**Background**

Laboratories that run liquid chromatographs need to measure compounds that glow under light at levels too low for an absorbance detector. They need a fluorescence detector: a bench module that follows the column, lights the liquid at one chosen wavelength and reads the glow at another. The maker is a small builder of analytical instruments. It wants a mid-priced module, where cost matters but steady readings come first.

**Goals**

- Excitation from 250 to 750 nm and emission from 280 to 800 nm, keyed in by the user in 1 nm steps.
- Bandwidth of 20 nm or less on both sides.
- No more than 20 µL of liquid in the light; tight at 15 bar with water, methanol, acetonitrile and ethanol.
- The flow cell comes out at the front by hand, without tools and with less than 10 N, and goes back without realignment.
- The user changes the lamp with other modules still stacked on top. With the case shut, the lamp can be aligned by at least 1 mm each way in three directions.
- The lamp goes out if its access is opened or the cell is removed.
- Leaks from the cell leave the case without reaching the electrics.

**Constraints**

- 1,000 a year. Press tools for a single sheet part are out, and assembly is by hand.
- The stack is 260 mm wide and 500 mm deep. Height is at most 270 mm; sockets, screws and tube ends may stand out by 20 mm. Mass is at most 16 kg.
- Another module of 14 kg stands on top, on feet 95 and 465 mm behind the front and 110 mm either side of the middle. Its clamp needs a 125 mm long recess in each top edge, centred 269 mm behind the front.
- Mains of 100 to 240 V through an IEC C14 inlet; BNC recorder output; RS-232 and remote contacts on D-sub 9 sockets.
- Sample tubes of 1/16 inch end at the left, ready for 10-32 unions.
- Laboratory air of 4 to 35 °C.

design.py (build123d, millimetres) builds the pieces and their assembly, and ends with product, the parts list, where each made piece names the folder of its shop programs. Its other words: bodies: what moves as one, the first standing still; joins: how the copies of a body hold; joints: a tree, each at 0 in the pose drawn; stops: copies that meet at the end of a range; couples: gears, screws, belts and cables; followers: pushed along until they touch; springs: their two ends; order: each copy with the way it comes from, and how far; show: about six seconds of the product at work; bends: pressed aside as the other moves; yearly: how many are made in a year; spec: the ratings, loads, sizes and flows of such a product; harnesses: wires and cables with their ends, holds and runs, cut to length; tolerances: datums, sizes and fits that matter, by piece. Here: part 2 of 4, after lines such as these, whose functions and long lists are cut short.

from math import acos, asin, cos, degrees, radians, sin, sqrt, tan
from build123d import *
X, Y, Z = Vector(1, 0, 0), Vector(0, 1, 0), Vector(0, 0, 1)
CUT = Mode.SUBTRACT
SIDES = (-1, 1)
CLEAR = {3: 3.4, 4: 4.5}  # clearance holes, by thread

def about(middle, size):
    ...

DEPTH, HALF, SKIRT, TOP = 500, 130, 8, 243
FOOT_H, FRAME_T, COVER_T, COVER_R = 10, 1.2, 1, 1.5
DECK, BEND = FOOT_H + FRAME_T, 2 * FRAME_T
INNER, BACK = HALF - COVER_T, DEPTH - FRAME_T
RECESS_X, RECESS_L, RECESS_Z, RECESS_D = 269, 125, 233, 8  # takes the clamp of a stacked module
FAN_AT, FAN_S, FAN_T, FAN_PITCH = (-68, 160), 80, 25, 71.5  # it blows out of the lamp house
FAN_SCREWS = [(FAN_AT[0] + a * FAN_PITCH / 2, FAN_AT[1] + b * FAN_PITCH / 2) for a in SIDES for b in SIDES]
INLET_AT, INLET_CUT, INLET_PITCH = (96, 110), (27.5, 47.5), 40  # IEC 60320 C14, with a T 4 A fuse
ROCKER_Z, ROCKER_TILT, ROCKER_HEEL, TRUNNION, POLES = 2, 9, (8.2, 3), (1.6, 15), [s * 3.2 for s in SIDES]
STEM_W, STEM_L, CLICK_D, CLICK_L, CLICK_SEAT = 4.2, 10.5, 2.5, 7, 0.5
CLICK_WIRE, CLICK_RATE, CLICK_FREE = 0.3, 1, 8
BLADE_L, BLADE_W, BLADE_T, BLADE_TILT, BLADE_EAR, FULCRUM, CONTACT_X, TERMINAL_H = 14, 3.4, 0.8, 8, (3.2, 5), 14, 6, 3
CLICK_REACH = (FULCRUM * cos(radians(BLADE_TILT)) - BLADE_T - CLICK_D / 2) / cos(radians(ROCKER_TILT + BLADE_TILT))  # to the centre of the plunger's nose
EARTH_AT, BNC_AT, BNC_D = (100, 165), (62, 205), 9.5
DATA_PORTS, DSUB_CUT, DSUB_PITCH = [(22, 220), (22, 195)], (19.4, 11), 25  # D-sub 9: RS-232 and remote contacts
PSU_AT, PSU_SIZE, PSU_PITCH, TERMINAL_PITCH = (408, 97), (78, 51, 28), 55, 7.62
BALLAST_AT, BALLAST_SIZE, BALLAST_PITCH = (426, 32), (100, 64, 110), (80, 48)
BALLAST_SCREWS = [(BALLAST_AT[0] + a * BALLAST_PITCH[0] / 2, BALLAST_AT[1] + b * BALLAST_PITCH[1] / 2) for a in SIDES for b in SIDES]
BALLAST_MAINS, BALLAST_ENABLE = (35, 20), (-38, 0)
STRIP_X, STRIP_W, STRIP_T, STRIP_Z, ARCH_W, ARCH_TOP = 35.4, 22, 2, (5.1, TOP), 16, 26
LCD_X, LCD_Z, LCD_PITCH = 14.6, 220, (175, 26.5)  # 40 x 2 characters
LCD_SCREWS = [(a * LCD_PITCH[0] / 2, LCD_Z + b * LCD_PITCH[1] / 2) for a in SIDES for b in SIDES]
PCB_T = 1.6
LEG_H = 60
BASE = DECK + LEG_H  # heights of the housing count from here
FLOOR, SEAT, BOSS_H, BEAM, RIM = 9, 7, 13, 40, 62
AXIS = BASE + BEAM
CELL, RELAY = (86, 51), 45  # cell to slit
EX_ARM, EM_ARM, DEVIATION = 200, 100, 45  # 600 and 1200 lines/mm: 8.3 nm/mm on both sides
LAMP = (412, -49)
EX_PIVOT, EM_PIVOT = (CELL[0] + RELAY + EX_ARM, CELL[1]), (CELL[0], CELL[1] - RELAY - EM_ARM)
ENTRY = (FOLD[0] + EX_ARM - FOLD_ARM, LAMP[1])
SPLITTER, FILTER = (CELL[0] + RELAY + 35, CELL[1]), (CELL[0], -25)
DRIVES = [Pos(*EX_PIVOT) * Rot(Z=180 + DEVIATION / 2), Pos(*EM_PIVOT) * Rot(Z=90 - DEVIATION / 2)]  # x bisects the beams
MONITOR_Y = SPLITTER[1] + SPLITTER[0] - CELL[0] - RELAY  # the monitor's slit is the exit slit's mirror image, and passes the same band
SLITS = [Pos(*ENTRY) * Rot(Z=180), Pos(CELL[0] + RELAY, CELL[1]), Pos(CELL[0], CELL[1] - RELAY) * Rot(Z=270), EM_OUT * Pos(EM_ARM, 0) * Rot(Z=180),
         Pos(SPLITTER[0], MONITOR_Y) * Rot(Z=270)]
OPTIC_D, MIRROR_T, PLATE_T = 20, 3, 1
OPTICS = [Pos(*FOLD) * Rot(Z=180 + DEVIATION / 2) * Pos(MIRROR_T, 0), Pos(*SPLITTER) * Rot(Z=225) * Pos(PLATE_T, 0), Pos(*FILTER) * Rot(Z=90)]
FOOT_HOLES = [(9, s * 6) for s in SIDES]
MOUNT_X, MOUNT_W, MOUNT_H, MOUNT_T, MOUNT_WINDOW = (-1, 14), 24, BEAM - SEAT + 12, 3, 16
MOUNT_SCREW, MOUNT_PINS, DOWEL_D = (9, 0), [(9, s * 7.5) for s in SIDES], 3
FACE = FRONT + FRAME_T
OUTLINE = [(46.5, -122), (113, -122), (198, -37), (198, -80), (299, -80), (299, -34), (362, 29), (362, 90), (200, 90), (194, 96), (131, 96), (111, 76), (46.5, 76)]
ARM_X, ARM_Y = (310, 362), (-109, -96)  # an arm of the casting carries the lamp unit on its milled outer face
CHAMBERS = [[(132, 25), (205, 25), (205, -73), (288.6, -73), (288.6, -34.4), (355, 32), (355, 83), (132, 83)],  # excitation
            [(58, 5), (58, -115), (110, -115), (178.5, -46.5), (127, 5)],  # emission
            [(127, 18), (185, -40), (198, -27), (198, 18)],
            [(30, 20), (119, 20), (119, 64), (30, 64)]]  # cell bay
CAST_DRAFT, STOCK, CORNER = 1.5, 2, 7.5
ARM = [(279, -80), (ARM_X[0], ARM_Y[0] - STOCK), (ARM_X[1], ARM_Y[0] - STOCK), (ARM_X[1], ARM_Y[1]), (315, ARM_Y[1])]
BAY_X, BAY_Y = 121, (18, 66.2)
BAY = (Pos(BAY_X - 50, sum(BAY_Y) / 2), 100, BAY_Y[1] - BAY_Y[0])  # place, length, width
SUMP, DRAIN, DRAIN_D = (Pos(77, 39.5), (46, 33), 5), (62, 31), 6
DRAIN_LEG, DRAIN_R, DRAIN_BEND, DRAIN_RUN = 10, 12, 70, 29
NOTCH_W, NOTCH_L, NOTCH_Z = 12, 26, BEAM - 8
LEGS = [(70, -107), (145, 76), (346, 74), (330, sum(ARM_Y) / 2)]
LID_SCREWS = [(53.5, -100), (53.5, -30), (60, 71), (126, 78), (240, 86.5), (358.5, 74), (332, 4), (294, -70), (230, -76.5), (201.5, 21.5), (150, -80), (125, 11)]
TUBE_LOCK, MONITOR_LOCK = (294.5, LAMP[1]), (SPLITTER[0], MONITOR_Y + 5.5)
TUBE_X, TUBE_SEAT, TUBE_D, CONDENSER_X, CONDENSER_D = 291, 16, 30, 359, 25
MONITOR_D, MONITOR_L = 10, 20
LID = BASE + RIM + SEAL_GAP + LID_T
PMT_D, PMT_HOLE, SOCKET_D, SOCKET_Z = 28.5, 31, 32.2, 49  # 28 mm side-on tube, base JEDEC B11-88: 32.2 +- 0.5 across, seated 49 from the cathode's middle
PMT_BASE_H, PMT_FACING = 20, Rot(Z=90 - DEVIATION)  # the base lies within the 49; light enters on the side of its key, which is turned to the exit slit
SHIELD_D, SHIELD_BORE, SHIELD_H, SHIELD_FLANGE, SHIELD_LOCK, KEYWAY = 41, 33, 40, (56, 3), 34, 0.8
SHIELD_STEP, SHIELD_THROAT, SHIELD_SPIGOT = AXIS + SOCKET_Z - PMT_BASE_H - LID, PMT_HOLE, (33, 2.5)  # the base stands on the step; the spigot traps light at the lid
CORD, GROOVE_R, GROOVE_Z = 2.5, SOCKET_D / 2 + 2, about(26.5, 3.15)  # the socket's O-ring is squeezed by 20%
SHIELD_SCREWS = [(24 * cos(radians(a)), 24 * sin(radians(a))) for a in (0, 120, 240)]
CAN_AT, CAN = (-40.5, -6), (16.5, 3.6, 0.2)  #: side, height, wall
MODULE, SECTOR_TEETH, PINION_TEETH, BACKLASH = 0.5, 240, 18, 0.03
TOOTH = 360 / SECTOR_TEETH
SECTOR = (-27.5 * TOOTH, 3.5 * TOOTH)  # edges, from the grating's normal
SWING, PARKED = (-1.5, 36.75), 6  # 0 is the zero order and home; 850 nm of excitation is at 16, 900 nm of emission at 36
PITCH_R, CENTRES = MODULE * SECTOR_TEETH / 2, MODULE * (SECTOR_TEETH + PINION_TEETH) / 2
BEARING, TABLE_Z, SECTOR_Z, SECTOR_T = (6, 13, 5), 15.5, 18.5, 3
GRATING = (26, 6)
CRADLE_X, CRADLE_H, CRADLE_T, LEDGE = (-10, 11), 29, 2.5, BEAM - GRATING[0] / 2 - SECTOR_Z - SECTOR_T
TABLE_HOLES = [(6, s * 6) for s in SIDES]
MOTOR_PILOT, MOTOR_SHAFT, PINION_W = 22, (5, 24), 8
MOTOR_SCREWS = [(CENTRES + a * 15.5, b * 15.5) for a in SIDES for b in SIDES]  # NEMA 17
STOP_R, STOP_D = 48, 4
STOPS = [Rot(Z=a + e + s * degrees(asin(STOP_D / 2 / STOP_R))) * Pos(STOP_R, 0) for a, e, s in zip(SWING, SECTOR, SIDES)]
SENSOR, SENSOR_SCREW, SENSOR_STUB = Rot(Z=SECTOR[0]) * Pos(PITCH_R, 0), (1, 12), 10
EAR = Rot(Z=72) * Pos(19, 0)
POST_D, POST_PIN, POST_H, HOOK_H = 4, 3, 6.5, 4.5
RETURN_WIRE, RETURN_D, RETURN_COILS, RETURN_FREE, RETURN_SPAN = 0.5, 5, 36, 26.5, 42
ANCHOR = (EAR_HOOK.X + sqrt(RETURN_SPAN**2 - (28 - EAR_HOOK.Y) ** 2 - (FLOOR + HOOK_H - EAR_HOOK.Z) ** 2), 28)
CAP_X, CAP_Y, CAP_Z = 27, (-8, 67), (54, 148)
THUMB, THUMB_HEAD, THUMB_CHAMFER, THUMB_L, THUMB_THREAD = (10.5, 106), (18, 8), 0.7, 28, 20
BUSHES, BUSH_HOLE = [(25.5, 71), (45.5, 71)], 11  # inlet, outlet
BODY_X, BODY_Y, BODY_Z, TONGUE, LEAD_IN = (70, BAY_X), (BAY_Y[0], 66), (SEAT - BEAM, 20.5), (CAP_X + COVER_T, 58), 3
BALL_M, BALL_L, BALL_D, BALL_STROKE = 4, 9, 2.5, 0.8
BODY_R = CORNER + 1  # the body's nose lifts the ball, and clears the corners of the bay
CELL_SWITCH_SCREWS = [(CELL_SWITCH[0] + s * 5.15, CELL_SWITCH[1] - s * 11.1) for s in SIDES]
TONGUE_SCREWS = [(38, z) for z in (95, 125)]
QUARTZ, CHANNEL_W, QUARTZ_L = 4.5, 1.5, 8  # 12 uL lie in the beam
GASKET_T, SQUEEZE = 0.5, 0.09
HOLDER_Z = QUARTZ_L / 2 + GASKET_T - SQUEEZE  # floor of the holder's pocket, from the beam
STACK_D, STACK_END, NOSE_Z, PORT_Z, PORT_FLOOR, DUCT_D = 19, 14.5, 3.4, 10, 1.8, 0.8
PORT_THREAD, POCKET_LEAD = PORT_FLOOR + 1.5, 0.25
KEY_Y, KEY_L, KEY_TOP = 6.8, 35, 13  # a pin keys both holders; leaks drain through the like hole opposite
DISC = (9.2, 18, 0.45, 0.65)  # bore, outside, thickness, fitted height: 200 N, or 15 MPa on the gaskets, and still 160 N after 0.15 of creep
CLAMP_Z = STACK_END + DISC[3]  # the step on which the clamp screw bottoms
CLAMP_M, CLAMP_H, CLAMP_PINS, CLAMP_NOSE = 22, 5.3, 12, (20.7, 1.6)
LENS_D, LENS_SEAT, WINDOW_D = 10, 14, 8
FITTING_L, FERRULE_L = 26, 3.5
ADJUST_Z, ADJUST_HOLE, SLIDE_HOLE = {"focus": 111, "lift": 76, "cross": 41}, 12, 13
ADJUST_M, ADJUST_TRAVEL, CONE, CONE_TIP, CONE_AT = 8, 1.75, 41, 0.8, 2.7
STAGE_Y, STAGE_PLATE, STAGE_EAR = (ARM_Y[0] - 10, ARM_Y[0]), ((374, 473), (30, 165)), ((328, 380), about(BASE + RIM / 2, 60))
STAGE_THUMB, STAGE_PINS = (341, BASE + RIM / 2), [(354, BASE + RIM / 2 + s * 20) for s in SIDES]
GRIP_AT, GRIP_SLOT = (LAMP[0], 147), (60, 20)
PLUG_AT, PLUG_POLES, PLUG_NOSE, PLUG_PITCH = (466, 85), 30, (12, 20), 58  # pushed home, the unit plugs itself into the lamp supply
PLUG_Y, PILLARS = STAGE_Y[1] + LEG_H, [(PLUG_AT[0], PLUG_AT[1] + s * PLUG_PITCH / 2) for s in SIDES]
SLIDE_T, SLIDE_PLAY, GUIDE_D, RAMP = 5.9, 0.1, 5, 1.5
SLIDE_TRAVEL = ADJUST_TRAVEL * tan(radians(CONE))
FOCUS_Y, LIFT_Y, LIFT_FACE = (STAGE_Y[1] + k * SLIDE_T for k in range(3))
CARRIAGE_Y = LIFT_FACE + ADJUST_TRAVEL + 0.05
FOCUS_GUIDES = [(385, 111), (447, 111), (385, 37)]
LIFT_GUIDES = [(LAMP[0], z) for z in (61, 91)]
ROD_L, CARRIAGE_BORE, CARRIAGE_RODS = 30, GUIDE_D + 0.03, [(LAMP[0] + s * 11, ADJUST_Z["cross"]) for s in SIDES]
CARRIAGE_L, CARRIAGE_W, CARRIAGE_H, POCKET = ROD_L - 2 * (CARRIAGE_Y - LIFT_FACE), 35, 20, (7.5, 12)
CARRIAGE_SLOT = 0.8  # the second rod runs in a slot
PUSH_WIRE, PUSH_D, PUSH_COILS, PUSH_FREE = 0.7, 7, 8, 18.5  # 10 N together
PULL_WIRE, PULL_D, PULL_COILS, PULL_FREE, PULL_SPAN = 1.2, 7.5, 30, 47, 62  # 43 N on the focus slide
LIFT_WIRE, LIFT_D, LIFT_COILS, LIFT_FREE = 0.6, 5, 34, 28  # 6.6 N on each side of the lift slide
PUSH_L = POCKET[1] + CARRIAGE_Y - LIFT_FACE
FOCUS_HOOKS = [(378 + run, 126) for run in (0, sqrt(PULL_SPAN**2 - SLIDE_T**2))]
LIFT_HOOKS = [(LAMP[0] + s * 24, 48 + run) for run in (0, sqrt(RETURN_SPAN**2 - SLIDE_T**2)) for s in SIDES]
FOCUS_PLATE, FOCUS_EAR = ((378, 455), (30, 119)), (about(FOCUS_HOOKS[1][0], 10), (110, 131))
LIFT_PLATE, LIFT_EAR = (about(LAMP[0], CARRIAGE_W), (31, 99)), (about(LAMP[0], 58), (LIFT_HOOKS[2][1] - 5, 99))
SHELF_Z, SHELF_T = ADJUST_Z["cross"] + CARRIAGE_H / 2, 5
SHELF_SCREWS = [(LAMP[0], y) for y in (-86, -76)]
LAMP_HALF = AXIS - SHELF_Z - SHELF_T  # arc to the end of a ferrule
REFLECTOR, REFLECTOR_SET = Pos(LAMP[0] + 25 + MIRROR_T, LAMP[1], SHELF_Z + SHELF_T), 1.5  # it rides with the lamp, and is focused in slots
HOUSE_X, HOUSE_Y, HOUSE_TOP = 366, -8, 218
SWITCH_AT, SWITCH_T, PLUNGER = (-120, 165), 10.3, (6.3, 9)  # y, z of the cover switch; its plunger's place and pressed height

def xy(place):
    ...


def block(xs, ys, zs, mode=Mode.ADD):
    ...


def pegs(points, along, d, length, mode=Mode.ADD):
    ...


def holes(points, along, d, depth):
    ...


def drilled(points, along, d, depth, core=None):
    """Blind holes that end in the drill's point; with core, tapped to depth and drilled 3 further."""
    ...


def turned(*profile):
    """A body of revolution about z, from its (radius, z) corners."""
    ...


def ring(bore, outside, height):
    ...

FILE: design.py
# ---- Optical housing

SEATS = ([(p * Pos(11, 0), 22, 42) for p in SLITS] + [(p * Pos(7, 0), 22, 30) for p in OPTICS]
         + [(d * Pos(CENTRES, 0), 46, 46) for d in DRIVES] + [(d * SENSOR * Pos(1, 5), 20, 30) for d in DRIVES])  # milled flats: place, length, width
NOTCHES = [p * Pos(-6, 0) for p in SLITS[1:4]]
BRACKET_SCREWS = [p * Pos(*MOUNT_SCREW) for p in OPTICS]
SLIT_SCREWS = [p * Pos(*h) for p in SLITS for h in FOOT_HOLES]
SENSOR_SCREWS = [d * SENSOR * Pos(*SENSOR_SCREW) for d in DRIVES]
FLOOR_HOLES = {"motor screw": ([xy(d * Pos(*p)) for d in DRIVES for p in MOTOR_SCREWS], CLEAR[3]), "motor pilot": ([xy(d * Pos(CENTRES, 0)) for d in DRIVES], MOTOR_PILOT + 0.05),
               "bearing": ([EX_PIVOT, EM_PIVOT], BEARING[1] - 0.01), "sensor": ([xy(d * SENSOR) for d in DRIVES], SENSOR_STUB),
               "stop pin": ([xy(d * p) for d in DRIVES for p in STOPS], STOP_D - 0.02), "spring post": ([xy(d * Pos(*ANCHOR)) for d in DRIVES], POST_PIN),
               "drain": ([DRAIN], DRAIN_D + 0.1), "leg": (LEGS[:3], 4), "dowel": ([xy(p * Pos(*h)) for p in OPTICS for h in MOUNT_PINS], DOWEL_D - 0.02),
               "bracket screw": ([xy(p) for p in BRACKET_SCREWS + SLIT_SCREWS + SENSOR_SCREWS], 3)}


def housing_casting():
    """As cast, with stock on the rim, the underside, the bosses and the seats."""
    with BuildPart() as part:
        with BuildSketch(Plane.XY.offset(-STOCK)) as shape:
            Polygon(*OUTLINE[:4], *ARM, *OUTLINE[4:], align=None)
            fillet(shape.vertices(), 5)
            offset(amount=(RIM + STOCK) * tan(radians(CAST_DRAFT)))
        extrude(amount=RIM + 2 * STOCK, taper=CAST_DRAFT)
        for corners in CHAMBERS:
            with BuildPart(mode=CUT) as chamber:
                with BuildSketch(Plane.XY.offset(RIM + STOCK)) as shape:
                    Polygon(*corners, align=None)
                    fillet(shape.vertices(), 6)
                extrude(amount=RIM + STOCK - FLOOR, dir=-Z, taper=CAST_DRAFT)
                fillet(chamber.edges().group_by(Axis.Z)[0], 3)
        with Locations([(x, y, FLOOR) for x, y in (EX_PIVOT, EM_PIVOT)]):
            Cone(11.5, 11, BOSS_H + STOCK - FLOOR, align=(Align.CENTER, Align.CENTER, Align.MIN))
        fillet([e for e in part.edges().filter_by(GeomType.CIRCLE) if abs(e.radius - 11.5) < 0.01], 2.5)
    return part.part


def make_optical_housing():
    with BuildPart() as part:
        add(housing_casting())
        block((FACE, DEPTH), (-HALF, HALF), (0, RIM), Mode.INTERSECT)
        block((ARM_X[0] - 15, HOUSE_X), (-HALF, ARM_Y[0]), (0, RIM), CUT)
        holes([(x, y, BOSS_H) for x, y in (EX_PIVOT, EM_PIVOT)], Z, 24, STOCK)
        with BuildSketch(Plane.XY.offset(SEAT)):
            for place, length, width in [*SEATS, BAY]:
                with Locations(place):
                    RectangleRounded(length, width, CORNER)
        extrude(amount=RIM, mode=CUT)
        with BuildSketch(Plane.XY.offset(SUMP[2])):
            with Locations(SUMP[0]):
                RectangleRounded(*SUMP[1], CORNER)
        extrude(amount=FLOOR, mode=CUT)
        with Locations([p * Pos(0, 0, NOTCH_Z) for p in NOTCHES]):
            Box(NOTCH_L - NOTCH_W + 2, NOTCH_W, RIM, align=(Align.CENTER, Align.CENTER, Align.MIN), mode=CUT)
        for places, d in FLOOR_HOLES.values():
            holes([(x, y, 0) for x, y in places], Z, d, BOSS_H)
        drilled([(x, y, RIM) for x, y in LID_SCREWS], -Z, 3, 7, 2.5)
        drilled([(*LEGS[3], 0)], Z, 4, 9, 3.3)
        drilled([(x, y, 0) for x, y in CELL_SWITCH_SCREWS], Z, 3, 7, 2.5)
        for places, d in ((STAGE_PINS, STOP_D - 0.02), ([STAGE_THUMB], 4)):
            holes([(x, ARM_Y[0], z - BASE) for x, z in places], Y, d, 20)
        drilled([(FACE, THUMB[0], THUMB[1] - BASE)], X, 4, 9, 3.3)
        holes([(ENTRY[0], LAMP[1], BEAM)], X, TUBE_SEAT, 12)
        holes([(SPLITTER[0], MONITOR_Y, BEAM)], Y, MONITOR_D, 12)
        holes([(CELL[0], BAY_Y[1], BEAM)], Y, BALL_M, 12)
        holes([(x, y, BEAM) for x, y in (TUBE_LOCK, MONITOR_LOCK)], Z, 3, RIM)
    return part.part


def make_drain_tube():
    leg = DRAIN_LEG + DRAIN_R * tan(radians(DRAIN_BEND / 2))  # to the corner of the bend
    run = Vector(0, -sin(radians(DRAIN_BEND)), -cos(radians(DRAIN_BEND))) * (DRAIN_RUN + 2 * (leg - DRAIN_LEG))
    with BuildPart() as part:
        with BuildLine() as path:
            FilletPolyline((0, 0, 0), -Z * leg, run - Z * leg, run - Z * 2 * leg, radius=DRAIN_R)
        with BuildSketch():
            Circle(DRAIN_D / 2)
            Circle(DRAIN_D / 2 - 1, mode=CUT)
        sweep(path=path.line)
    return part.part


LENS_TUBE_L, CONDENSER_SEAT, SPIGOT_L = HOUSE_X - 2 - TUBE_X, CONDENSER_X - 1 - TUBE_X, 11
LENS_TUBE_OUTSIDE = [(TUBE_SEAT / 2 - 0.03, 0), (TUBE_SEAT / 2 - 0.03, SPIGOT_L), (TUBE_D / 2, SPIGOT_L + 7), (TUBE_D / 2, LENS_TUBE_L)]
LENS_TUBE_BORE = [(CONDENSER_D / 2 + 0.05, LENS_TUBE_L), (CONDENSER_D / 2 + 0.05, CONDENSER_SEAT), (11, CONDENSER_SEAT), (11, 24), (6, 21)]


def make_lens_tube():
    return turned((6, 0), *LENS_TUBE_OUTSIDE, *LENS_TUBE_BORE)


def make_tube_shield():
    r, (d, t), (spigot, deep), (low, high) = SHIELD_BORE / 2, SHIELD_FLANGE, SHIELD_SPIGOT, GROOVE_Z
    outside = [(spigot / 2, -deep), (spigot / 2, 0), (d / 2, 0), (d / 2, t), (SHIELD_D / 2, t), (SHIELD_D / 2, SHIELD_H)]
    inside = [(r, SHIELD_H), (r, high), (GROOVE_R, high), (GROOVE_R, low), (r, low), (r, SHIELD_STEP), (SHIELD_THROAT / 2, SHIELD_STEP), (SHIELD_THROAT / 2, -deep)]
    with BuildPart() as part:
        add(turned(*outside, *inside))
        holes([(x, y, 0) for x, y in SHIELD_SCREWS], Z, CLEAR[3], t)
        with Locations(PMT_FACING):
            holes([(0, 0, SHIELD_LOCK)], -X, 3, d)
    return part.part


def make_optic_bracket():
    """The optic lies in a recess whose floor is x = 0."""
    with BuildPart() as part:
        block(MOUNT_X, about(0, MOUNT_W), (0, MOUNT_T))
        block((MOUNT_X[0], MOUNT_T), about(0, MOUNT_W), (0, MOUNT_H))
        holes([(0, 0, BEAM - SEAT)], -X, OPTIC_D + 0.1, MOUNT_T)
        holes([(0, 0, BEAM - SEAT)], X, MOUNT_WINDOW, MOUNT_T)
        holes([(*MOUNT_SCREW, 0)], Z, CLEAR[3], MOUNT_T)
        holes([(x, y, 0) for x, y in MOUNT_PINS], Z, DOWEL_D + 0.03, MOUNT_T)
    return part.part


def make_grating_bracket():
    """The ledge holds the grating's grooves upright."""
    with BuildPart() as part:
        for x, height in ((CRADLE_X[1], CRADLE_T), (0, LEDGE), (-GRATING[1], CRADLE_H)):
            block((CRADLE_X[0], x), about(0, GRATING[0]), (0, height))
        holes([(x, y, 0) for x, y in TABLE_HOLES], Z, CLEAR[3], CRADLE_T)
    return part.part


# ---- Grating drive

def tooth_gap(teeth):
    """The room between two involute teeth, about the x axis."""
    pitch = MODULE * teeth / 2
    base, root, tip = pitch * cos(radians(20)), pitch - 1.25 * MODULE, pitch + 1.3 * MODULE
    involute = lambda r: tan(acos(base / r)) - acos(base / r)
    half = lambda r: radians(90 / teeth) + BACKLASH / 2 / pitch + involute(max(r, base)) - involute(pitch)
    point = lambda r, s: (r * cos(half(r)), s * r * sin(half(r)))
    with BuildSketch(mode=Mode.PRIVATE) as gap:
        with BuildLine():
            for s in SIDES:
                ThreePointArc(point(max(root, base), s), point(pitch, s), point(tip, s))
                if base > root:
                    Line(point(root, s), point(base, s))
            Line(point(root, -1), point(root, 1))
            Line(point(tip, -1), point(tip, 1))
        make_face()
    return gap.sketch


def sector_blank(rim=0):
    r = PITCH_R + MODULE + rim
    with BuildPart() as part:
        with BuildSketch():
            with BuildLine():
                arc = CenterArc((0, 0), r, SECTOR[0], SECTOR[1] - SECTOR[0])
                Polyline(arc @ 0, (0, 0), arc @ 1)
            make_face()
            Circle(13)
            with Locations(EAR * Pos(-5, 0)):
                SlotCenterToCenter(10, 10)
        extrude(amount=SECTOR_T)
        holes([(x, y, 0) for x, y in TABLE_HOLES], Z, CLEAR[3], SECTOR_T)
    return part.part


def make_sector_gear():
    gap = tooth_gap(SECTOR_TEETH)
    with BuildPart() as part:
        add(sector_blank())
        with BuildSketch():
            with PolarLocations(0, round((SECTOR[1] - SECTOR[0]) / TOOTH) + 1, SECTOR[0], SECTOR[1] - SECTOR[0], endpoint=True):
                add(gap)
        extrude(amount=SECTOR_T, mode=CUT)
        holes([(0, 0, 0)], Z, BEARING[0], SECTOR_T)
        holes([EAR.position], Z, POST_PIN, SECTOR_T)
    return part.part


PINION_BORE = MOTOR_SHAFT[0] - 0.025


def make_pinion():
    gap = tooth_gap(PINION_TEETH)
    with BuildPart() as part:
        with BuildSketch():
            Circle(MODULE * (PINION_TEETH + 2) / 2)
            Circle(PINION_BORE / 2, mode=CUT)
            with PolarLocations(0, PINION_TEETH, 180 / PINION_TEETH):
                add(gap, mode=CUT)
        extrude(amount=PINION_W)
    return part.part


SHAFT_END, SHAFT_RELIEF, SHAFT_TOP, TABLE_R, JOURNAL_R = -8, (-2, -0.5), SECTOR_Z + SECTOR_T - 0.3, 12, BEARING[0] / 2 - 0.015
# The shaft slides into its bearings with retaining compound, and the lock nut takes out their play
SHAFT_PROFILE = [(2, SHAFT_END), (2.5, SHAFT_END + 0.5), (2.5, SHAFT_RELIEF[1]), (JOURNAL_R, SHAFT_RELIEF[1]), (JOURNAL_R, BOSS_H + 1), (4, BOSS_H + 1), (4, TABLE_Z), (TABLE_R, TABLE_Z)]


def make_grating_shaft():
    with BuildPart() as part:
        add(turned((0, SHAFT_END), *SHAFT_PROFILE, (TABLE_R, SECTOR_Z), (JOURNAL_R, SECTOR_Z), (JOURNAL_R, SHAFT_TOP), (0, SHAFT_TOP)))
        add(turned(*[(r, z) for r, zs in ((2, SHAFT_RELIEF), (2.5, SHAFT_RELIEF[::-1])) for z in zs]), mode=CUT)
        holes([(x, y, TABLE_Z) for x, y in TABLE_HOLES], Z, 3, SECTOR_Z - TABLE_Z)
    return part.part


HOOK_GROOVE, POST_FIT = (1.3, 0.6), POST_PIN / 2 + 0.015
POST_PROFILE = [(POST_FIT - 0.2, -3), (POST_FIT, -2.5), (POST_FIT, 0), (POST_D / 2, 0)]


def make_spring_post():
    r, (low, high), root = POST_D / 2, about(HOOK_H, HOOK_GROOVE[0]), POST_D / 2 - HOOK_GROOVE[1]
    return turned((0, -3), *POST_PROFILE, (r, low), (root, low), (root, high), (r, high), (r, POST_H), (0, POST_H))


RETURN_L, PULL_L = RETURN_SPAN - POST_D, PULL_SPAN - POST_D  # between the posts


def make_return_spring():
    return ring(RETURN_D - 2 * RETURN_WIRE, RETURN_D, RETURN_L)


def make_stage_spring():
    return ring(PULL_D - 2 * PULL_WIRE, PULL_D, PULL_L)


def make_lift_spring():
    return ring(LIFT_D - 2 * LIFT_WIRE, LIFT_D, RETURN_L)


def make_carriage_spring():
    return ring(PUSH_D - 2 * PUSH_WIRE, PUSH_D, PUSH_L)


# ---- Flow cell

BODY_SPANS = [tuple(v - c for v in span) for span, c in ((BODY_X, CELL[0]), (BODY_Y, CELL[1]), (BODY_Z, 0))]  # from the middle of the cell
TONGUE_AT, CLAMP_DEEP, PORT_HOLE, SPOT_D, SPOT_X = (TONGUE[0] - CELL[0], TONGUE[1] - CELL[1]), BODY_Z[1] - CLAMP_Z - CLAMP_NOSE[1] + 0.1, 6.5, 13, -11.2


def body_outline():
    ((x0, x1), (y0, y1), _), (tx, ty) = BODY_SPANS, TONGUE_AT
    with BuildSketch() as shape:
        Polygon((x0, y0), (x1, y0), (x1, y1), (tx, y1), (tx, ty), (x0, ty), align=None)
        fillet([v for v in shape.vertices() if v.X == x1], BODY_R)
        fillet([v for v in shape.vertices() if (v.X, v.Y) == (x0, ty)], CORNER)
        fillet([v for v in shape.vertices() if (v.X, v.Y) == (tx, y1)], 1.5)  # clears the cover's bend
    return shape.sketch


def make_cell_body():
    ((_, x1), (_, y1), (z0, z1)), (_, ty) = BODY_SPANS, TONGUE_AT
    with BuildPart() as part:
        extrude(Pos(0, 0, z0) * body_outline(), z1 - z0)
        with BuildSketch(Plane.XZ):  # lead-ins
            for z, s in zip((z0, z1), SIDES):
                Polygon((x1 - LEAD_IN, z), (x1, z), (x1, z - s * LEAD_IN), align=None)
        extrude(amount=RIM, both=True, mode=CUT)
        holes([(0, 0, -STACK_END)], Z, STACK_D, RIM)
        holes([(0, 0, CLAMP_Z)], Z, CLAMP_M - 1, RIM)
        holes([(0, 0, z1)], -Z, CLAMP_M, CLAMP_DEEP)
        for way in (X, -Y):  # excitation comes in from the rear; emission leaves to the right
            holes([(0, 0, 0)], way, WINDOW_D, LENS_SEAT)
            holes([way * LENS_SEAT], way, LENS_D + 0.1, RIM)
        holes([(0, 0, s * PORT_Z) for s in SIDES], -X, PORT_HOLE, RIM)
        holes([(SPOT_X, 0, s * PORT_Z) for s in SIDES], -X, SPOT_D, RIM)  # room for the heads of short M6 fittings
        holes([(0, KEY_Y, -STACK_END)], -Z, DOWEL_D - 0.02, RIM)
        holes([(0, -KEY_Y, -STACK_END)], -Z, 3.5, RIM)  # leaks run out below
        holes([(x - CELL[0], y1, z - AXIS) for x, z in TONGUE_SCREWS], -Y, 3, y1 - ty)
    return part.part


HOLDER_PROFILE = [(4.5, NOSE_Z), (STACK_D / 2 - 0.03, 5.5), (STACK_D / 2 - 0.03, STACK_END)]


def make_cell_holder():
    r = HOLDER_PROFILE[-1][0]
    with BuildPart() as part:
        add(turned((0, NOSE_Z), *HOLDER_PROFILE, (0, STACK_END)))
        block(about(0, QUARTZ + 0.1), about(0, QUARTZ + 0.1), (0, HOLDER_Z), CUT)  # keys the quartz
        holes([(a * QUARTZ / 2, b * QUARTZ / 2, 0) for a in SIDES for b in SIDES], Z, 1.5, HOLDER_Z)
        for grow in (POCKET_LEAD, 0):  # lead-in
            with BuildSketch(Plane.XY.offset(NOSE_Z + POCKET_LEAD - grow)):
                RectangleRounded(*[QUARTZ + 0.1 + 2 * grow] * 2, 0.8 + grow)
        loft(mode=CUT)
        holes([(0, s * KEY_Y, 0) for s in SIDES], Z, DOWEL_D + 0.1, STACK_END)
        holes([(0, 0, 0)], Z, DUCT_D, PORT_Z + 0.6)
        holes([(0, 0, PORT_Z)], -X, DUCT_D, r)
        holes([(-PORT_FLOOR, 0, PORT_Z)], -X, 5, r)  # M6 flat-bottomed port
        holes([(-PORT_THREAD, 0, PORT_Z)], -X, 6, r)
    return part.part


def make_cell_gasket():
    return ring(CHANNEL_W, QUARTZ, GASKET_T)


def make_quartz_cell():
    with BuildPart() as part:
        Box(QUARTZ, QUARTZ, QUARTZ_L)
        Box(CHANNEL_W, CHANNEL_W, QUARTZ_L, mode=CUT)
    return part.part


CLAMP_PROFILE = [(CLAMP_NOSE[0] / 2, 0), (CLAMP_NOSE[0] / 2, CLAMP_NOSE[1]), (CLAMP_M / 2, CLAMP_NOSE[1] + (CLAMP_M - CLAMP_NOSE[0]) / 2)]

def make_clamp_screw():
    with BuildPart() as part:
        add(turned((0, 0), *CLAMP_PROFILE, (CLAMP_M / 2, CLAMP_H), (0, CLAMP_H)))
        holes([(s * CLAMP_PINS / 2, 0, 0) for s in SIDES], Z, 2.5, CLAMP_H)  # for a pin spanner
    return part.part


def make_thumb_screw():
    r, h, c = THUMB_HEAD[0] / 2, THUMB_HEAD[1], THUMB_CHAMFER
    return turned((0, -THUMB_L), (1.5, -THUMB_L), (2, 0.5 - THUMB_L), (2, 0), (r - c, 0), (r, c), (r, h - c), (r - c, h), (0, h))


def make_beam_splitter():
    return turned((0, 0), (OPTIC_D / 2, 0), (OPTIC_D / 2, PLATE_T), (0, PLATE_T))


# ---- Lamp stage: plates lie on y = 0 and reach to +y; x and z are the product's

def guide_slots(places, turn):
    with BuildSketch(Plane.XZ) as slots:
        with Locations(places):
            SlotCenterToCenter(2 * SLIDE_TRAVEL, GUIDE_D + SLIDE_PLAY, rotation=turn)
    extrude(slots.sketch, -SLIDE_T, mode=CUT)


RAMP_W, RAMP_L, RAMP_R = 11, 8, 2.5
RAMP_OFF = CONE_AT - RAMP * tan(radians(CONE)) - RAMP_L / 2  # the window's middle, from the adjuster


def ramp_window(x, z, turn):
    """A window whose bevelled edge rides on an adjuster's cone."""
    for grow, depth, taper in ((0, SLIDE_T, 0), (RAMP * tan(radians(CONE)), RAMP, CONE)):
        with BuildSketch(Plane.XZ) as window:
            with Locations(Pos(x, z) * Rot(Z=turn) * Pos(RAMP_OFF, 0)):
                RectangleRounded(RAMP_L + 2 * grow, RAMP_W + 2 * grow, RAMP_R + grow)
        extrude(window.sketch, -depth, taper=taper, mode=CUT)


def through(places, d, depth=SLIDE_T):
    holes([(x, 0, z) for x, z in places], Y, d, depth)


def ear_plate(*rectangles, t=SLIDE_T):
    with BuildSketch(Plane.XZ) as shape:
        for a, b in rectangles:
            with Locations((sum(a) / 2, sum(b) / 2)):
                Rectangle(a[1] - a[0], b[1] - b[0])
        fillet(shape.vertices(), 4.5)
    extrude(shape.sketch, -t)


STAGE_FIT, STAGE_SLOT = STOP_D + 0.03, 1  # one pin takes a hole, the other a slot


def make_stage_post():
    t = STAGE_Y[1] - STAGE_Y[0]
    with BuildPart() as part:
        ear_plate(STAGE_PLATE, STAGE_EAR, t=t)
        through([(LAMP[0], z) for z in ADJUST_Z.values()], ADJUST_M, t)
        through(FOCUS_GUIDES + PILLARS, 4, t)
        through(FOCUS_HOOKS[:1], POST_PIN, t)
        through([STAGE_THUMB], CLEAR[4], t)
        through(STAGE_PINS[1:], STAGE_FIT, t)
        with BuildSketch(Plane.XZ):
            with Locations(GRIP_AT):
                SlotOverall(*GRIP_SLOT)
            with Locations(STAGE_PINS[0]):
                SlotCenterToCenter(STAGE_SLOT, STAGE_FIT, rotation=90)
        extrude(amount=-t, mode=CUT)
    return part.part


def make_focus_slide():
    with BuildPart() as part:
        ear_plate(FOCUS_PLATE, FOCUS_EAR)
        guide_slots(FOCUS_GUIDES, 0)
        ramp_window(LAMP[0], ADJUST_Z["focus"], 0)
        through([(LAMP[0], ADJUST_Z[k]) for k in ("lift", "cross")], SLIDE_HOLE)
        through(LIFT_GUIDES, 4)
        through(FOCUS_HOOKS[1:] + LIFT_HOOKS[:2], POST_PIN)
    return part.part


def make_lift_slide():  # it runs dry on a PTFE coat, as grease would fog the optics
    with BuildPart() as part:
        ear_plate(LIFT_PLATE, LIFT_EAR)
        guide_slots(LIFT_GUIDES, 90)
        ramp_window(LAMP[0], ADJUST_Z["lift"], 90)
        through([(LAMP[0], ADJUST_Z["cross"])], SLIDE_HOLE)
        through(CARRIAGE_RODS, 4)
        through(LIFT_HOOKS[2:], POST_PIN)
    return part.part


def make_lamp_carriage():
    with BuildPart() as part:
        block(about(LAMP[0], CARRIAGE_W), (0, CARRIAGE_L), about(ADJUST_Z["cross"], CARRIAGE_H))
        through(CARRIAGE_RODS[:1], CARRIAGE_BORE, CARRIAGE_L)
        with BuildSketch(Plane.XZ):
            with Locations(CARRIAGE_RODS[1]):
                SlotCenterToCenter(CARRIAGE_SLOT, CARRIAGE_BORE + 0.02)
        extrude(amount=-CARRIAGE_L, mode=CUT)
        holes([(x, CARRIAGE_L, z) for x, z in CARRIAGE_RODS], -Y, *POCKET)
        drilled([(x, y - CARRIAGE_Y, SHELF_Z) for x, y in SHELF_SCREWS], -Z, 3, 7, 2.5)
    return part.part


def make_lamp_shelf():
    with BuildPart() as part:
        block(about(LAMP[0], 20), (-91, LAMP[1]), (0, SHELF_T))
        block((LAMP[0] - 10, LAMP[0] + 44), about(LAMP[1], 24), (0, SHELF_T))
        fillet(part.edges().filter_by(Axis.Z), 3)
        holes([(x, y, 0) for x, y in SHELF_SCREWS], Z, 3.6, SHELF_T)
        holes([(*LAMP, 0)], Z, CLEAR[4], SHELF_T)
        with BuildSketch():
            with Locations([xy(REFLECTOR * Pos(*p)) for p in FOOT_HOLES]):
                SlotCenterToCenter(REFLECTOR_SET, 3.6)
        extrude(amount=SHELF_T, mode=CUT)
    return part.part


ADJUST_Y = STAGE_Y[0] - ADJUST_TRAVEL
# A cupped head guides the driver, screens the arc, and stops on the lamp cover before the thread runs out
ADJUST_HEAD, ADJUST_EDGE, CUP_DEEP = (15, INNER + ADJUST_Y - ADJUST_TRAVEL), 0.3, 2.5
CONE_PAST = (CONE_AT - CONE_TIP) / tan(radians(CONE))
ADJUST_L = {"focus": FOCUS_Y + CONE_PAST - ADJUST_Y, "lift": LIFT_Y + CONE_PAST - ADJUST_Y, "cross": CARRIAGE_Y - ADJUST_Y}
SLOT_W, SLOT_DEEP, SLOT_L, ADJUST_RELIEF = 1.5, 2, 6, (2, 0.7)


def adjuster_profile(kind):
    r, (d, h), length = ADJUST_M / 2, ADJUST_HEAD, ADJUST_L[kind]
    cone, (w, deep) = (r - CONE_TIP) / tan(radians(CONE)), ADJUST_RELIEF
    return [(0, -length), (CONE_TIP, -length), (r, cone - length), (r, -w), (r - deep, -w), (r - deep, 0), (d / 2, 0), (d / 2, h - ADJUST_EDGE), (d / 2 - ADJUST_EDGE, h), (0, h)]


def adjuster(kind):
    with BuildPart() as part:
        add(turned(*adjuster_profile(kind)))
        holes([Z * ADJUST_HEAD[1]], -Z, ADJUST_HOLE, CUP_DEEP)
        with BuildSketch(Plane.XY.offset(ADJUST_HEAD[1] - CUP_DEEP)):
            for turn in (0, 90):
                SlotOverall(SLOT_L, SLOT_W, rotation=turn)
        extrude(amount=-SLOT_DEEP, mode=CUT)
    return part.part


def make_focus_adjuster():
    return adjuster("focus")


def make_lift_adjuster():
    return adjuster("lift")


def make_cross_adjuster():
    return adjuster("cross")


# ---- Bought parts

def screw(d, length, head=None, sunk=False, point=0.12):
    """A cross-recessed screw; head is (diameter, height)."""
    w, h = head or {3: (5.6, 2.4), 4: (8, 3.1)}[d]
    top = 0 if sunk else h
    with BuildPart() as part:
        with BuildSketch(Plane.XZ):
            with BuildLine():
                shank = [(0, top), (0, -length), (d / 2 - min(point, 0.4) * d, -length), (d / 2, point * d - length)]
                if sunk:
                    Polyline(*shank, (d / 2, (d - w) / 2), (w / 2, 0), close=True)
                else:
                    Polyline(*shank, (d / 2, 0), (w / 2, 0), (w / 2, 0.3 * h))
                    TangentArc((0, h), (w / 2, 0.3 * h), tangent=(1, 0))
            make_face()
        revolve(axis=Axis.Z)
        for a, b in ((d, 0.22 * d), (0.22 * d, d)):
            block(about(0, a), about(0, b), (top - 0.6 * h, top), CUT)
    return part.part


def hexagon(flats, height, bore=0):
    with BuildPart() as part:
        with BuildSketch():
            RegularPolygon(flats / 2, 6, major_radius=False)
            if bore:
                Circle(bore / 2, mode=CUT)
        extrude(amount=height)
    return part.part


def pin(d, length, edge=None):
    edge = edge or d / 10
    return turned((0, 0), (d / 2 - edge, 0), (d / 2, edge), (d / 2, length - edge), (d / 2 - edge, length), (0, length))


def set_screw(length):
    with BuildPart() as part:
        add(turned((0, -length), (1.15, -length), (1.5, 0.35 - length), (1.5, 0), (0, 0)))
        with Locations((0, 0, -1.5)):
            add(hexagon(1.5, 1.5), mode=CUT)
    return part.part


def shoulder_screw(length):
    with BuildPart() as part:
        add(turned((0, -5), (2, -5), (2, 0), (GUIDE_D / 2, 0), (GUIDE_D / 2, length), (4.5, length), (4.5, length + 4), (0, length + 4)))
        with Locations((0, 0, length + 2)):
            add(hexagon(2.5, 2), mode=CUT)
    return part.part


def grommet(hole, bore, outside, t):
    with BuildPart() as part:
        add(turned((bore / 2, 2), (outside / 2, 2), (outside / 2, 0), (hole / 2, 0), (hole / 2, -t), (outside / 2, -t), (outside / 2, -t - 2), (bore / 2, -t - 2)))
        fillet([e for e in part.edges().filter_by(GeomType.CIRCLE) if e.radius > hole / 2 + 0.1 and abs(e.center().Z + t / 2) > t], 0.8)
    return part.part


def lens(d, edge, crown):
    """Biconvex, with one rim on z = 0."""
    with BuildPart() as part:
        with BuildSketch(Plane.XZ):
            with BuildLine():
                Polyline((d / 2 - 1, 0), (d / 2, 0), (d / 2, edge), (d / 2 - 1, edge))
                TangentArc((0, -crown), (d / 2 - 1, 0), tangent=(1, 0))
                TangentArc((0, edge + crown), (d / 2 - 1, edge), tangent=(1, 0))
                Line((0, -crown), (0, edge + crown))
            make_face()
        revolve(axis=Axis.Z)
    return part.part


def make_reflector():
    with BuildPart() as part:
        pegs([(0, 0, 0)], Z, OPTIC_D, MIRROR_T + 3)
        with Locations((0, 0, MIRROR_T + 25)):
            Sphere(25, rotation=(90, 0, 0), mode=CUT)
    return part.part


def grating(arm):
    """Curved, and recorded with corrected grooves, so that it images one slit on the other over the whole range."""
    r = arm / cos(radians(DEVIATION / 2))
    with BuildPart() as part:
        block((-GRATING[1], 2), about(0, GRATING[0]), about(0, GRATING[0]))
        with Locations((r, 0, 0)):
            Sphere(r, rotation=(0, 0, 90), mode=CUT)
    return part.part


def make_leg():
    with BuildPart() as part:
        add(hexagon(7, LEG_H))
        pegs([(0, 0, LEG_H)], Z, 4, 7)
        holes([(0, 0, 0)], Z, 4, 10)
    return part.part


def make_foot():
    return turned((2.15, 0), (10, 0), (8.6, 1 - FOOT_H), (7.6, -FOOT_H), (4.5, -FOOT_H), (4.5, -2.8), (2.15, -2.8))


MOTOR_S, MOTOR_L = 42.3, 40
MOTOR_SOCKET = (MOTOR_S / 2 + 5, 0, 5 - MOTOR_L)


def make_motor():
    with BuildPart() as part:
        block(about(0, MOTOR_S), about(0, MOTOR_S), (-MOTOR_L, 0))
        chamfer(part.edges().filter_by(Axis.Z), 4.5)
        pegs([(0, 0, 0)], Z, MOTOR_PILOT, 2)
        block((0, MOTOR_SOCKET[0]), about(0, 16), about(MOTOR_SOCKET[2], 7))
        holes([(0, 0, -MOTOR_L)], Z, MOTOR_SHAFT[0] + 0.2, MOTOR_L + 2)  # the shaft's rear end lies open, and backs it while the pinion is pressed on
        holes([(x - CENTRES, y, 0) for x, y in MOTOR_SCREWS], -Z, 3, 4.5)
    return part.part


def make_home_sensor():
    """A light fork through which the sector's rim passes; its socket reaches down through the floor."""
    with BuildPart() as part:
        block((-6, 8), (-6, 6), (0, 3))
        block((-3, 5), (0, SENSOR_SCREW[1] + 4), (0, 3))
        block((-6, 8), (-3, 3), (0, 19))
        block((-6, 2), (-3, 3), about(SECTOR_Z + SECTOR_T / 2 - SEAT, 6), CUT)
        pegs([(0, 0, 0)], -Z, SENSOR_STUB - 0.2, SEAT)
        holes([(*SENSOR_SCREW, 0)], Z, CLEAR[3], 3)
    return part.part


PMT_TOP, PMT_PLUGS = 89, (-7, 7)  # from the beam; x of the supply's socket and of the anode's


def make_photomultiplier():
    rim, top = SOCKET_Z - PMT_BASE_H, PMT_TOP - 6
    with BuildPart() as part:
        add(turned((0, -29), (PMT_D / 2 - 4, -29), (PMT_D / 2, -25), (PMT_D / 2, rim), (SOCKET_D / 2, rim), (SOCKET_D / 2, top), (0, top)))
        with Locations(PMT_FACING):
            block((-SOCKET_D / 2, KEYWAY - SOCKET_D / 2), about(0, 3.1), (LID + SHIELD_LOCK - AXIS - 2, top), CUT)  # keyway: the cathode faces the slit
        block(about(PMT_PLUGS[0], 6), about(0, 10), (top, PMT_TOP))
        pegs([(PMT_PLUGS[1], 0, top)], Z, 6.3, PMT_TOP - top)
    return part.part


def make_xenon_lamp():
    half = [(0, LAMP_HALF + 12), (2, LAMP_HALF + 12), (2, LAMP_HALF), (6, LAMP_HALF), (6, LAMP_HALF - 16), (4.5, LAMP_HALF - 16), (4.5, 14)]
    with BuildPart() as part:
        with BuildSketch(Plane.XZ):
            with BuildLine():
                Polyline(*half[::-1], *[(r, -z) for r, z in half])
                ThreePointArc(half[-1], (10, 0), (half[-1][0], -half[-1][1]))
            make_face()
        revolve(axis=Axis.Z)
    return part.part


def make_fitting():
    """A long flangeless nut with its ferrule, for 1/16 inch tube; the ferrule's face is at z = 0."""
    with BuildPart() as part:
        add(turned((0, 0), (2.4, 0), (2.4, FERRULE_L), (3, FERRULE_L), (3, FITTING_L - 8), (0, FITTING_L - 8)))
        with Locations((0, 0, FITTING_L - 8)):
            add(hexagon(7, 8))
        holes([(0, 0, 0)], Z, 1.6, FITTING_L)
    return part.part


def make_ball_plunger():
    """Its nose is at z = 0; a rolled lip keeps the ball over the room of its spring."""
    r, bore, lip, edge = BALL_M / 2, BALL_D / 2 + 0.05, BALL_D / 2 - 0.02, 0.3
    with BuildPart() as part:
        add(turned((0, -BALL_L), (r - edge, -BALL_L), (r, edge - BALL_L), (r, -edge), (r - edge, 0), (lip, 0), (lip, -0.15), (bore, -0.15), (bore, -5.5), (0, -5.5)))
        block(about(0, BALL_M), about(0, 0.6), (-BALL_L, 0.7 - BALL_L), CUT)
    return part.part


def make_plunger_ball():
    with BuildPart() as part:
        with Locations((0, 0, BALL_STROKE - BALL_D / 2)):
            Sphere(BALL_D / 2)
    return part.part


TUBE_ENDS = [(STRIP_X + 2, HALF + 12, 15), (STRIP_X - 2, HALF + 12, 15)]
TUBE_HANG = [[(16, 36, 65), (15, 62, 51), (24, 90, 31)], [(16, 54, 66), (17, 74, 51), (23, 94, 36)]]
TUBE_BARE = 20  # takes the nut and ferrule of a 10-32 union


def sample_tube(k, bore):
    """1/16 inch tube from the cell's port to the tubing channel; it has a black sleeve where daylight reaches it."""
    (y, z), port, drop = BUSHES[k], AXIS + SIDES[k] * PORT_Z, (43, 37)[k]
    corners = [(CELL[0] - PORT_FLOOR, CELL[1], port), (drop, CELL[1], port), (drop, y, z), (CAP_X + 4, y, z)]
    stripped = Vector(TUBE_ENDS[k]) - Y * TUBE_BARE
    with BuildPart() as part:
        with BuildLine() as bare:
            FilletPolyline(*corners, radius=5)
        with BuildLine() as sleeved:
            Line(corners[-1], (CAP_X - 2, y, z))
            Spline((CAP_X - 2, y, z), *TUBE_HANG[k], stripped, tangents=(-X, Y), tangent_scalars=(1, 1))
        with BuildLine() as tail:
            Line(stripped, TUBE_ENDS[k])
        for path, start, along, d in ((bare, corners[0], -X, 1.6), (sleeved, corners[-1], -X, 3), (tail, stripped, Y, 1.6)):
            with BuildSketch(Plane(start, z_dir=along)):
                Circle(d / 2)
                Circle(bore / 2, mode=CUT)
            sweep(path=path.line)
    return part.part


def make_display():
    with BuildPart() as part:
        block(about(0, 182), about(0, 33.5), (-PCB_T, 0))
        block(about(0, 166), about(0, 27), (0, 9))
        block((-50, -8), about(0, 19), (-8, 0))
        holes([(y, z - LCD_Z, 0) for y, z in LCD_SCREWS], -Z, 3.2, PCB_T)
    return part.part


def make_fan_frame():
    with BuildPart() as part:
        with BuildSketch(Plane.XY, Plane.XY.offset(FAN_T - 4)):
            RectangleRounded(FAN_S, FAN_S, 3.5)
        extrude(amount=4)
        pegs([(0, 0, 0)], Z, FAN_S - 0.4, FAN_T)
        holes([(0, 0, 0)], Z, 76.4, FAN_T)
        pegs([(0, 0, 0)], Z, 35, 3)
        for a, b in ((78, 4), (4, 78)):
            block(about(0, a), about(0, b), (0, 3))
        holes([(y - FAN_AT[0], z - FAN_AT[1], 0) for y, z in FAN_SCREWS], Z, 4.3, FAN_T)
    return part.part


def make_fan_rotor():
    with BuildPart() as part:
        pegs([(0, 0, 3.4)], Z, 35, FAN_T - 4)
        with PolarLocations(26, 7):
            with Locations((0, 0, FAN_T / 2 + 1.5)):
                Box(20, 22, 1.2, rotation=(50, 0, 0))
    return part.part


INLET_DEEP, ROCKER_Y = 24, 14
INLET_TABS = {"L": (-4, ROCKER_Y + 3.5), "N": (4, ROCKER_Y + 3.5), "PE": (0, -11.5)}
FULCRUMS = [Pos(0, ROCKER_Y + y, ROCKER_Z - FULCRUM) for y in POLES]


def make_mains_inlet():
    stop = ROCKER_Z - ROCKER_HEEL[0] * sin(radians(ROCKER_TILT)) - ROCKER_HEEL[1] * cos(radians(ROCKER_TILT))
    floor = ROCKER_Z - FULCRUM - TERMINAL_H
    with BuildPart() as part:
        with BuildSketch():
            RectangleRounded(31, 51.5, 2)
            SlotCenterToCenter(INLET_PITCH, 10)
        extrude(amount=3)
        block(*[about(0, size - 0.4) for size in INLET_CUT], (-INLET_DEEP, 0))
        with BuildSketch(Plane.XY.offset(3)):
            Polygon((-12.3, -21.8), (12.3, -21.8), (12.3, -10.2), (7.3, -5.2), (-7.3, -5.2), (-12.3, -10.2), align=None)
        extrude(amount=-16.5, mode=CUT)
        for x, y in ((-7, -15.5), (7, -15.5), (0, -11.5)):
            block(about(x, 2), about(y, 4), (-14, 1.5))
        for x, y in INLET_TABS.values():
            block(about(x, 0.8), about(y, 4.8), (-INLET_DEEP - 8, -INLET_DEEP))
        block(about(0, 21), about(ROCKER_Y, 17), (3, 3.6))  # rim over the rocker's trunnions
        block(about(0, 19.2), about(ROCKER_Y, 13), (stop, 3.6), CUT)  # the rocker's heels stop on the floor of this well
        holes([(0, ROCKER_Y - TRUNNION[1] / 2 - 0.2, ROCKER_Z)], Y, TRUNNION[0] + 0.05, TRUNNION[1] + 0.4)
        for place in FULCRUMS:
            block(about(0, BLADE_L + 1), about(place.position.Y, STEM_W + 0.4), (floor, stop), CUT)
            for s in (-1, 0, 1):  # fixed contact, fulcrum, rest
                x, y, z = (place * Rot(Y=s * BLADE_TILT) * Pos(s * CONTACT_X, 0, -abs(s) * BLADE_T / 2)).position
                block(about(x, BLADE_T), about(y, BLADE_W), (floor, z))
                pegs([(x, y - BLADE_W / 2, z)], Y, BLADE_T, BLADE_W)
        block(about(0, 24), about(0.3, 8), (3, 3.6))  # fuse drawer
        holes([(s * INLET_PITCH / 2, 0, 0) for s in SIDES], Z, CLEAR[3], 3)
    return part.part


def make_rocker():
    x, depth = ROCKER_HEEL
    with BuildPart() as part:
        with BuildSketch(Plane.XZ):
            Polygon((-8.8, 3.2), (0, 1.8), (8.8, 3.2), (x, -depth), (-x, -depth), align=None)
        extrude(amount=6.3, both=True)
        pegs([(0, -TRUNNION[1] / 2, 0)], Y, *TRUNNION)
        for y in POLES:
            block(about(0, STEM_W), about(y, STEM_W), (-STEM_L, 0))
        holes([(0, y, CLICK_SEAT) for y in POLES], -Z, CLICK_D + 0.1, CLICK_SEAT + STEM_L)
    return part.part


def make_rocker_plunger():
    with BuildPart() as part:
        Sphere(CLICK_D / 2)
        pegs([(0, 0, 0)], Z, CLICK_D, CLICK_L)
    return part.part


def make_rocker_spring():
    d = CLICK_D - 0.1
    return ring(d - 2 * CLICK_WIRE, d, CLICK_SEAT + CLICK_REACH - CLICK_L)


def make_contact_blade():
    """A groove seats it on the fulcrum; by its ears the stem forces a stuck contact open."""
    x, height = BLADE_EAR
    with BuildPart() as part:
        block(about(0, BLADE_L), about(0, BLADE_W), (0, BLADE_T))
        for s in SIDES:
            block((s * x, s * (x + BLADE_T)), about(0, BLADE_W), (0, height))
        holes([(0, -BLADE_W / 2, 0)], Y, BLADE_T, BLADE_W)
    return part.part


PSU_STEP = (PSU_SIZE[0] / 2 - 14, 15)
PSU_TERMINALS = {name: (PSU_SIZE[0] / 2, (k - 2) * TERMINAL_PITCH, PSU_STEP[1] - 3) for k, name in enumerate(("V+", "V-", "PE", "N", "L"))}


def make_power_supply():
    length, width, height = PSU_SIZE
    with BuildPart() as part:
        block(about(0, length), about(0, width), (0, height))
        block((PSU_STEP[0], length), about(0, width), (PSU_STEP[1], height), CUT)
        pegs([(x - 7, y, PSU_STEP[1]) for x, y, _ in PSU_TERMINALS.values()], Z, 5.3, 2.5)
        holes([(s * PSU_PITCH / 2, 0, 0) for s in SIDES], Z, 3, 4)
    return part.part


def make_lamp_supply():
    length, width, height = BALLAST_SIZE
    with BuildPart() as part:
        block(about(0, length), about(0, width), (0, height))
        holes([(PLUG_AT[0] - BALLAST_AT[0], -width / 2, PLUG_AT[1] + s * PLUG_POLES / 2 - DECK) for s in SIDES], Y, PLUG_NOSE[0] + 0.2, PLUG_NOSE[1] + 1)  # output wells
        for (x, y), size in ((BALLAST_MAINS, (9, 13)), (BALLAST_ENABLE, (6, 8))):
            block(about(x, size[0]), about(y, size[1]), (height, height + 7))
        holes([(x - BALLAST_AT[0], y - BALLAST_AT[1], 0) for x, y in BALLAST_SCREWS], Z, 4, 8)
    return part.part


PLUG_BODY, PLUG_FLANGE = (18, HOUSE_Y - 4 - PLUG_Y, PLUG_POLES + 14), 4


def make_lamp_plug():
    """Its back lies on y = 0; the poles float in the body."""
    w, length, h = PLUG_BODY
    with BuildPart() as part:
        block(about(0, w), (0, length), about(0, h))
        block(about(0, 14), (0, PLUG_FLANGE), about(0, PLUG_PITCH + 12))
        pegs([(0, 0, s * PLUG_POLES / 2) for s in SIDES], Y, PLUG_NOSE[0], BALLAST_AT[1] - BALLAST_SIZE[1] / 2 + PLUG_NOSE[1] - PLUG_Y)
        holes([(0, 0, s * PLUG_PITCH / 2) for s in SIDES], Y, CLEAR[4], PLUG_FLANGE)
    return part.part


def make_amplifier_can():
    side, height, t = CAN
    with BuildPart() as part:
        for inset, mode in ((0, Mode.ADD), (t, CUT)):
            block(about(0, side - 2 * inset), about(0, side - 2 * inset), (0, height - inset), mode)
    return part.part


def make_disc_spring():
    bore, outside, t, height = DISC
    return turned((outside / 2, 0), (outside / 2, t), (bore / 2, height), (bore / 2, height - t))


def make_data_socket():
    """D-sub 9, mounted from behind: the face of its flange is z = 0."""
    with BuildPart() as part:
        block(about(0, 30.8), about(0, 12.5), (-3, 0))
        for height, size in ((6, (17, 8.3)), (-7, (19, 10.5))):
            with BuildSketch() as shell:
                Trapezoid(*size, 80, rotation=180)
                fillet(shell.vertices(), 2)
            extrude(amount=height)
        holes([(s * DSUB_PITCH / 2, 0, 0) for s in SIDES], -Z, 3, 3)
    return part.part


def make_jack_post():
    with BuildPart() as part:
        add(hexagon(5, 4.8, 2.8))
        pegs([(0, 0, 0)], -Z, 3, 5)
    return part.part


PLUNGER_FOOT = (PLUNGER[0], 0, SWITCH_T / 2)


def make_switch_plunger():
    with BuildPart() as part:
        pegs([PLUNGER_FOOT], Y, 3.2, PLUNGER[1])
    return part.part


def make_cover_switch():
    with BuildPart() as part:
        add(make_switch())
        pegs([PLUNGER_FOOT], Y, 3.4, PLUNGER[1])
    return part.part


def make_switch():
    with BuildPart() as part:
        block(about(0, 27.8), about(0, 15.9), (0, SWITCH_T))
        holes([PLUNGER_FOOT], Y, 3.3, PLUNGER[1])
        block(about(-9, 0.5), (-16, 0), about(5.15, 4.8))
        block((0, 21.9), about(-1.5, 0.5), about(5.15, 4.8))
        holes([(s * 11.1, -s * 5.15, 0) for s in SIDES], Z, 3.1, SWITCH_T)
    return part.part


def make_thermal_cutout():
    with BuildPart() as part:
        with BuildSketch():
            SlotOverall(32, 8)
            Circle(10)
        extrude(amount=0.8)
        pegs([(0, 0, 0)], Z, 15, 11)
        for s in SIDES:
            block(about(0, 6.3), about(s * 5.5, 0.8), (10, 20))
        holes([(s * 12, 0, 0) for s in SIDES], Z, CLEAR[3], 1)
    return part.part


def make_output_socket():
    r = BNC_D / 2
    return turned((0, -14), (1, -14), (1, -9), (r, -9), (r, 0), (6.4, 0), (6.4, 2), (4.8, 2), (4.8, 14), (4.1, 14), (4.1, 6), (0, 6))


TIE_MOUNT_H = 5


def make_tie_mount():
    with BuildPart() as part:
        block(about(0, 19), about(0, 19), (0, 1.5))
        block(about(0, 10), about(0, 4), (1.5, TIE_MOUNT_H))
        block(about(0, 5), about(0, 4), (1.5, TIE_MOUNT_H - 1.5), CUT)
    return part.part


# ---- Places

RECESSES = [Pos(RECESS_X, s * HALF, RECESS_Z) * Rot(Z=90 + 90 * s) for s in SIDES]
ON_BASE = Pos(0, 0, BASE)
TABLES = [ON_BASE * d * Rot(Z=PARKED) for d in DRIVES]
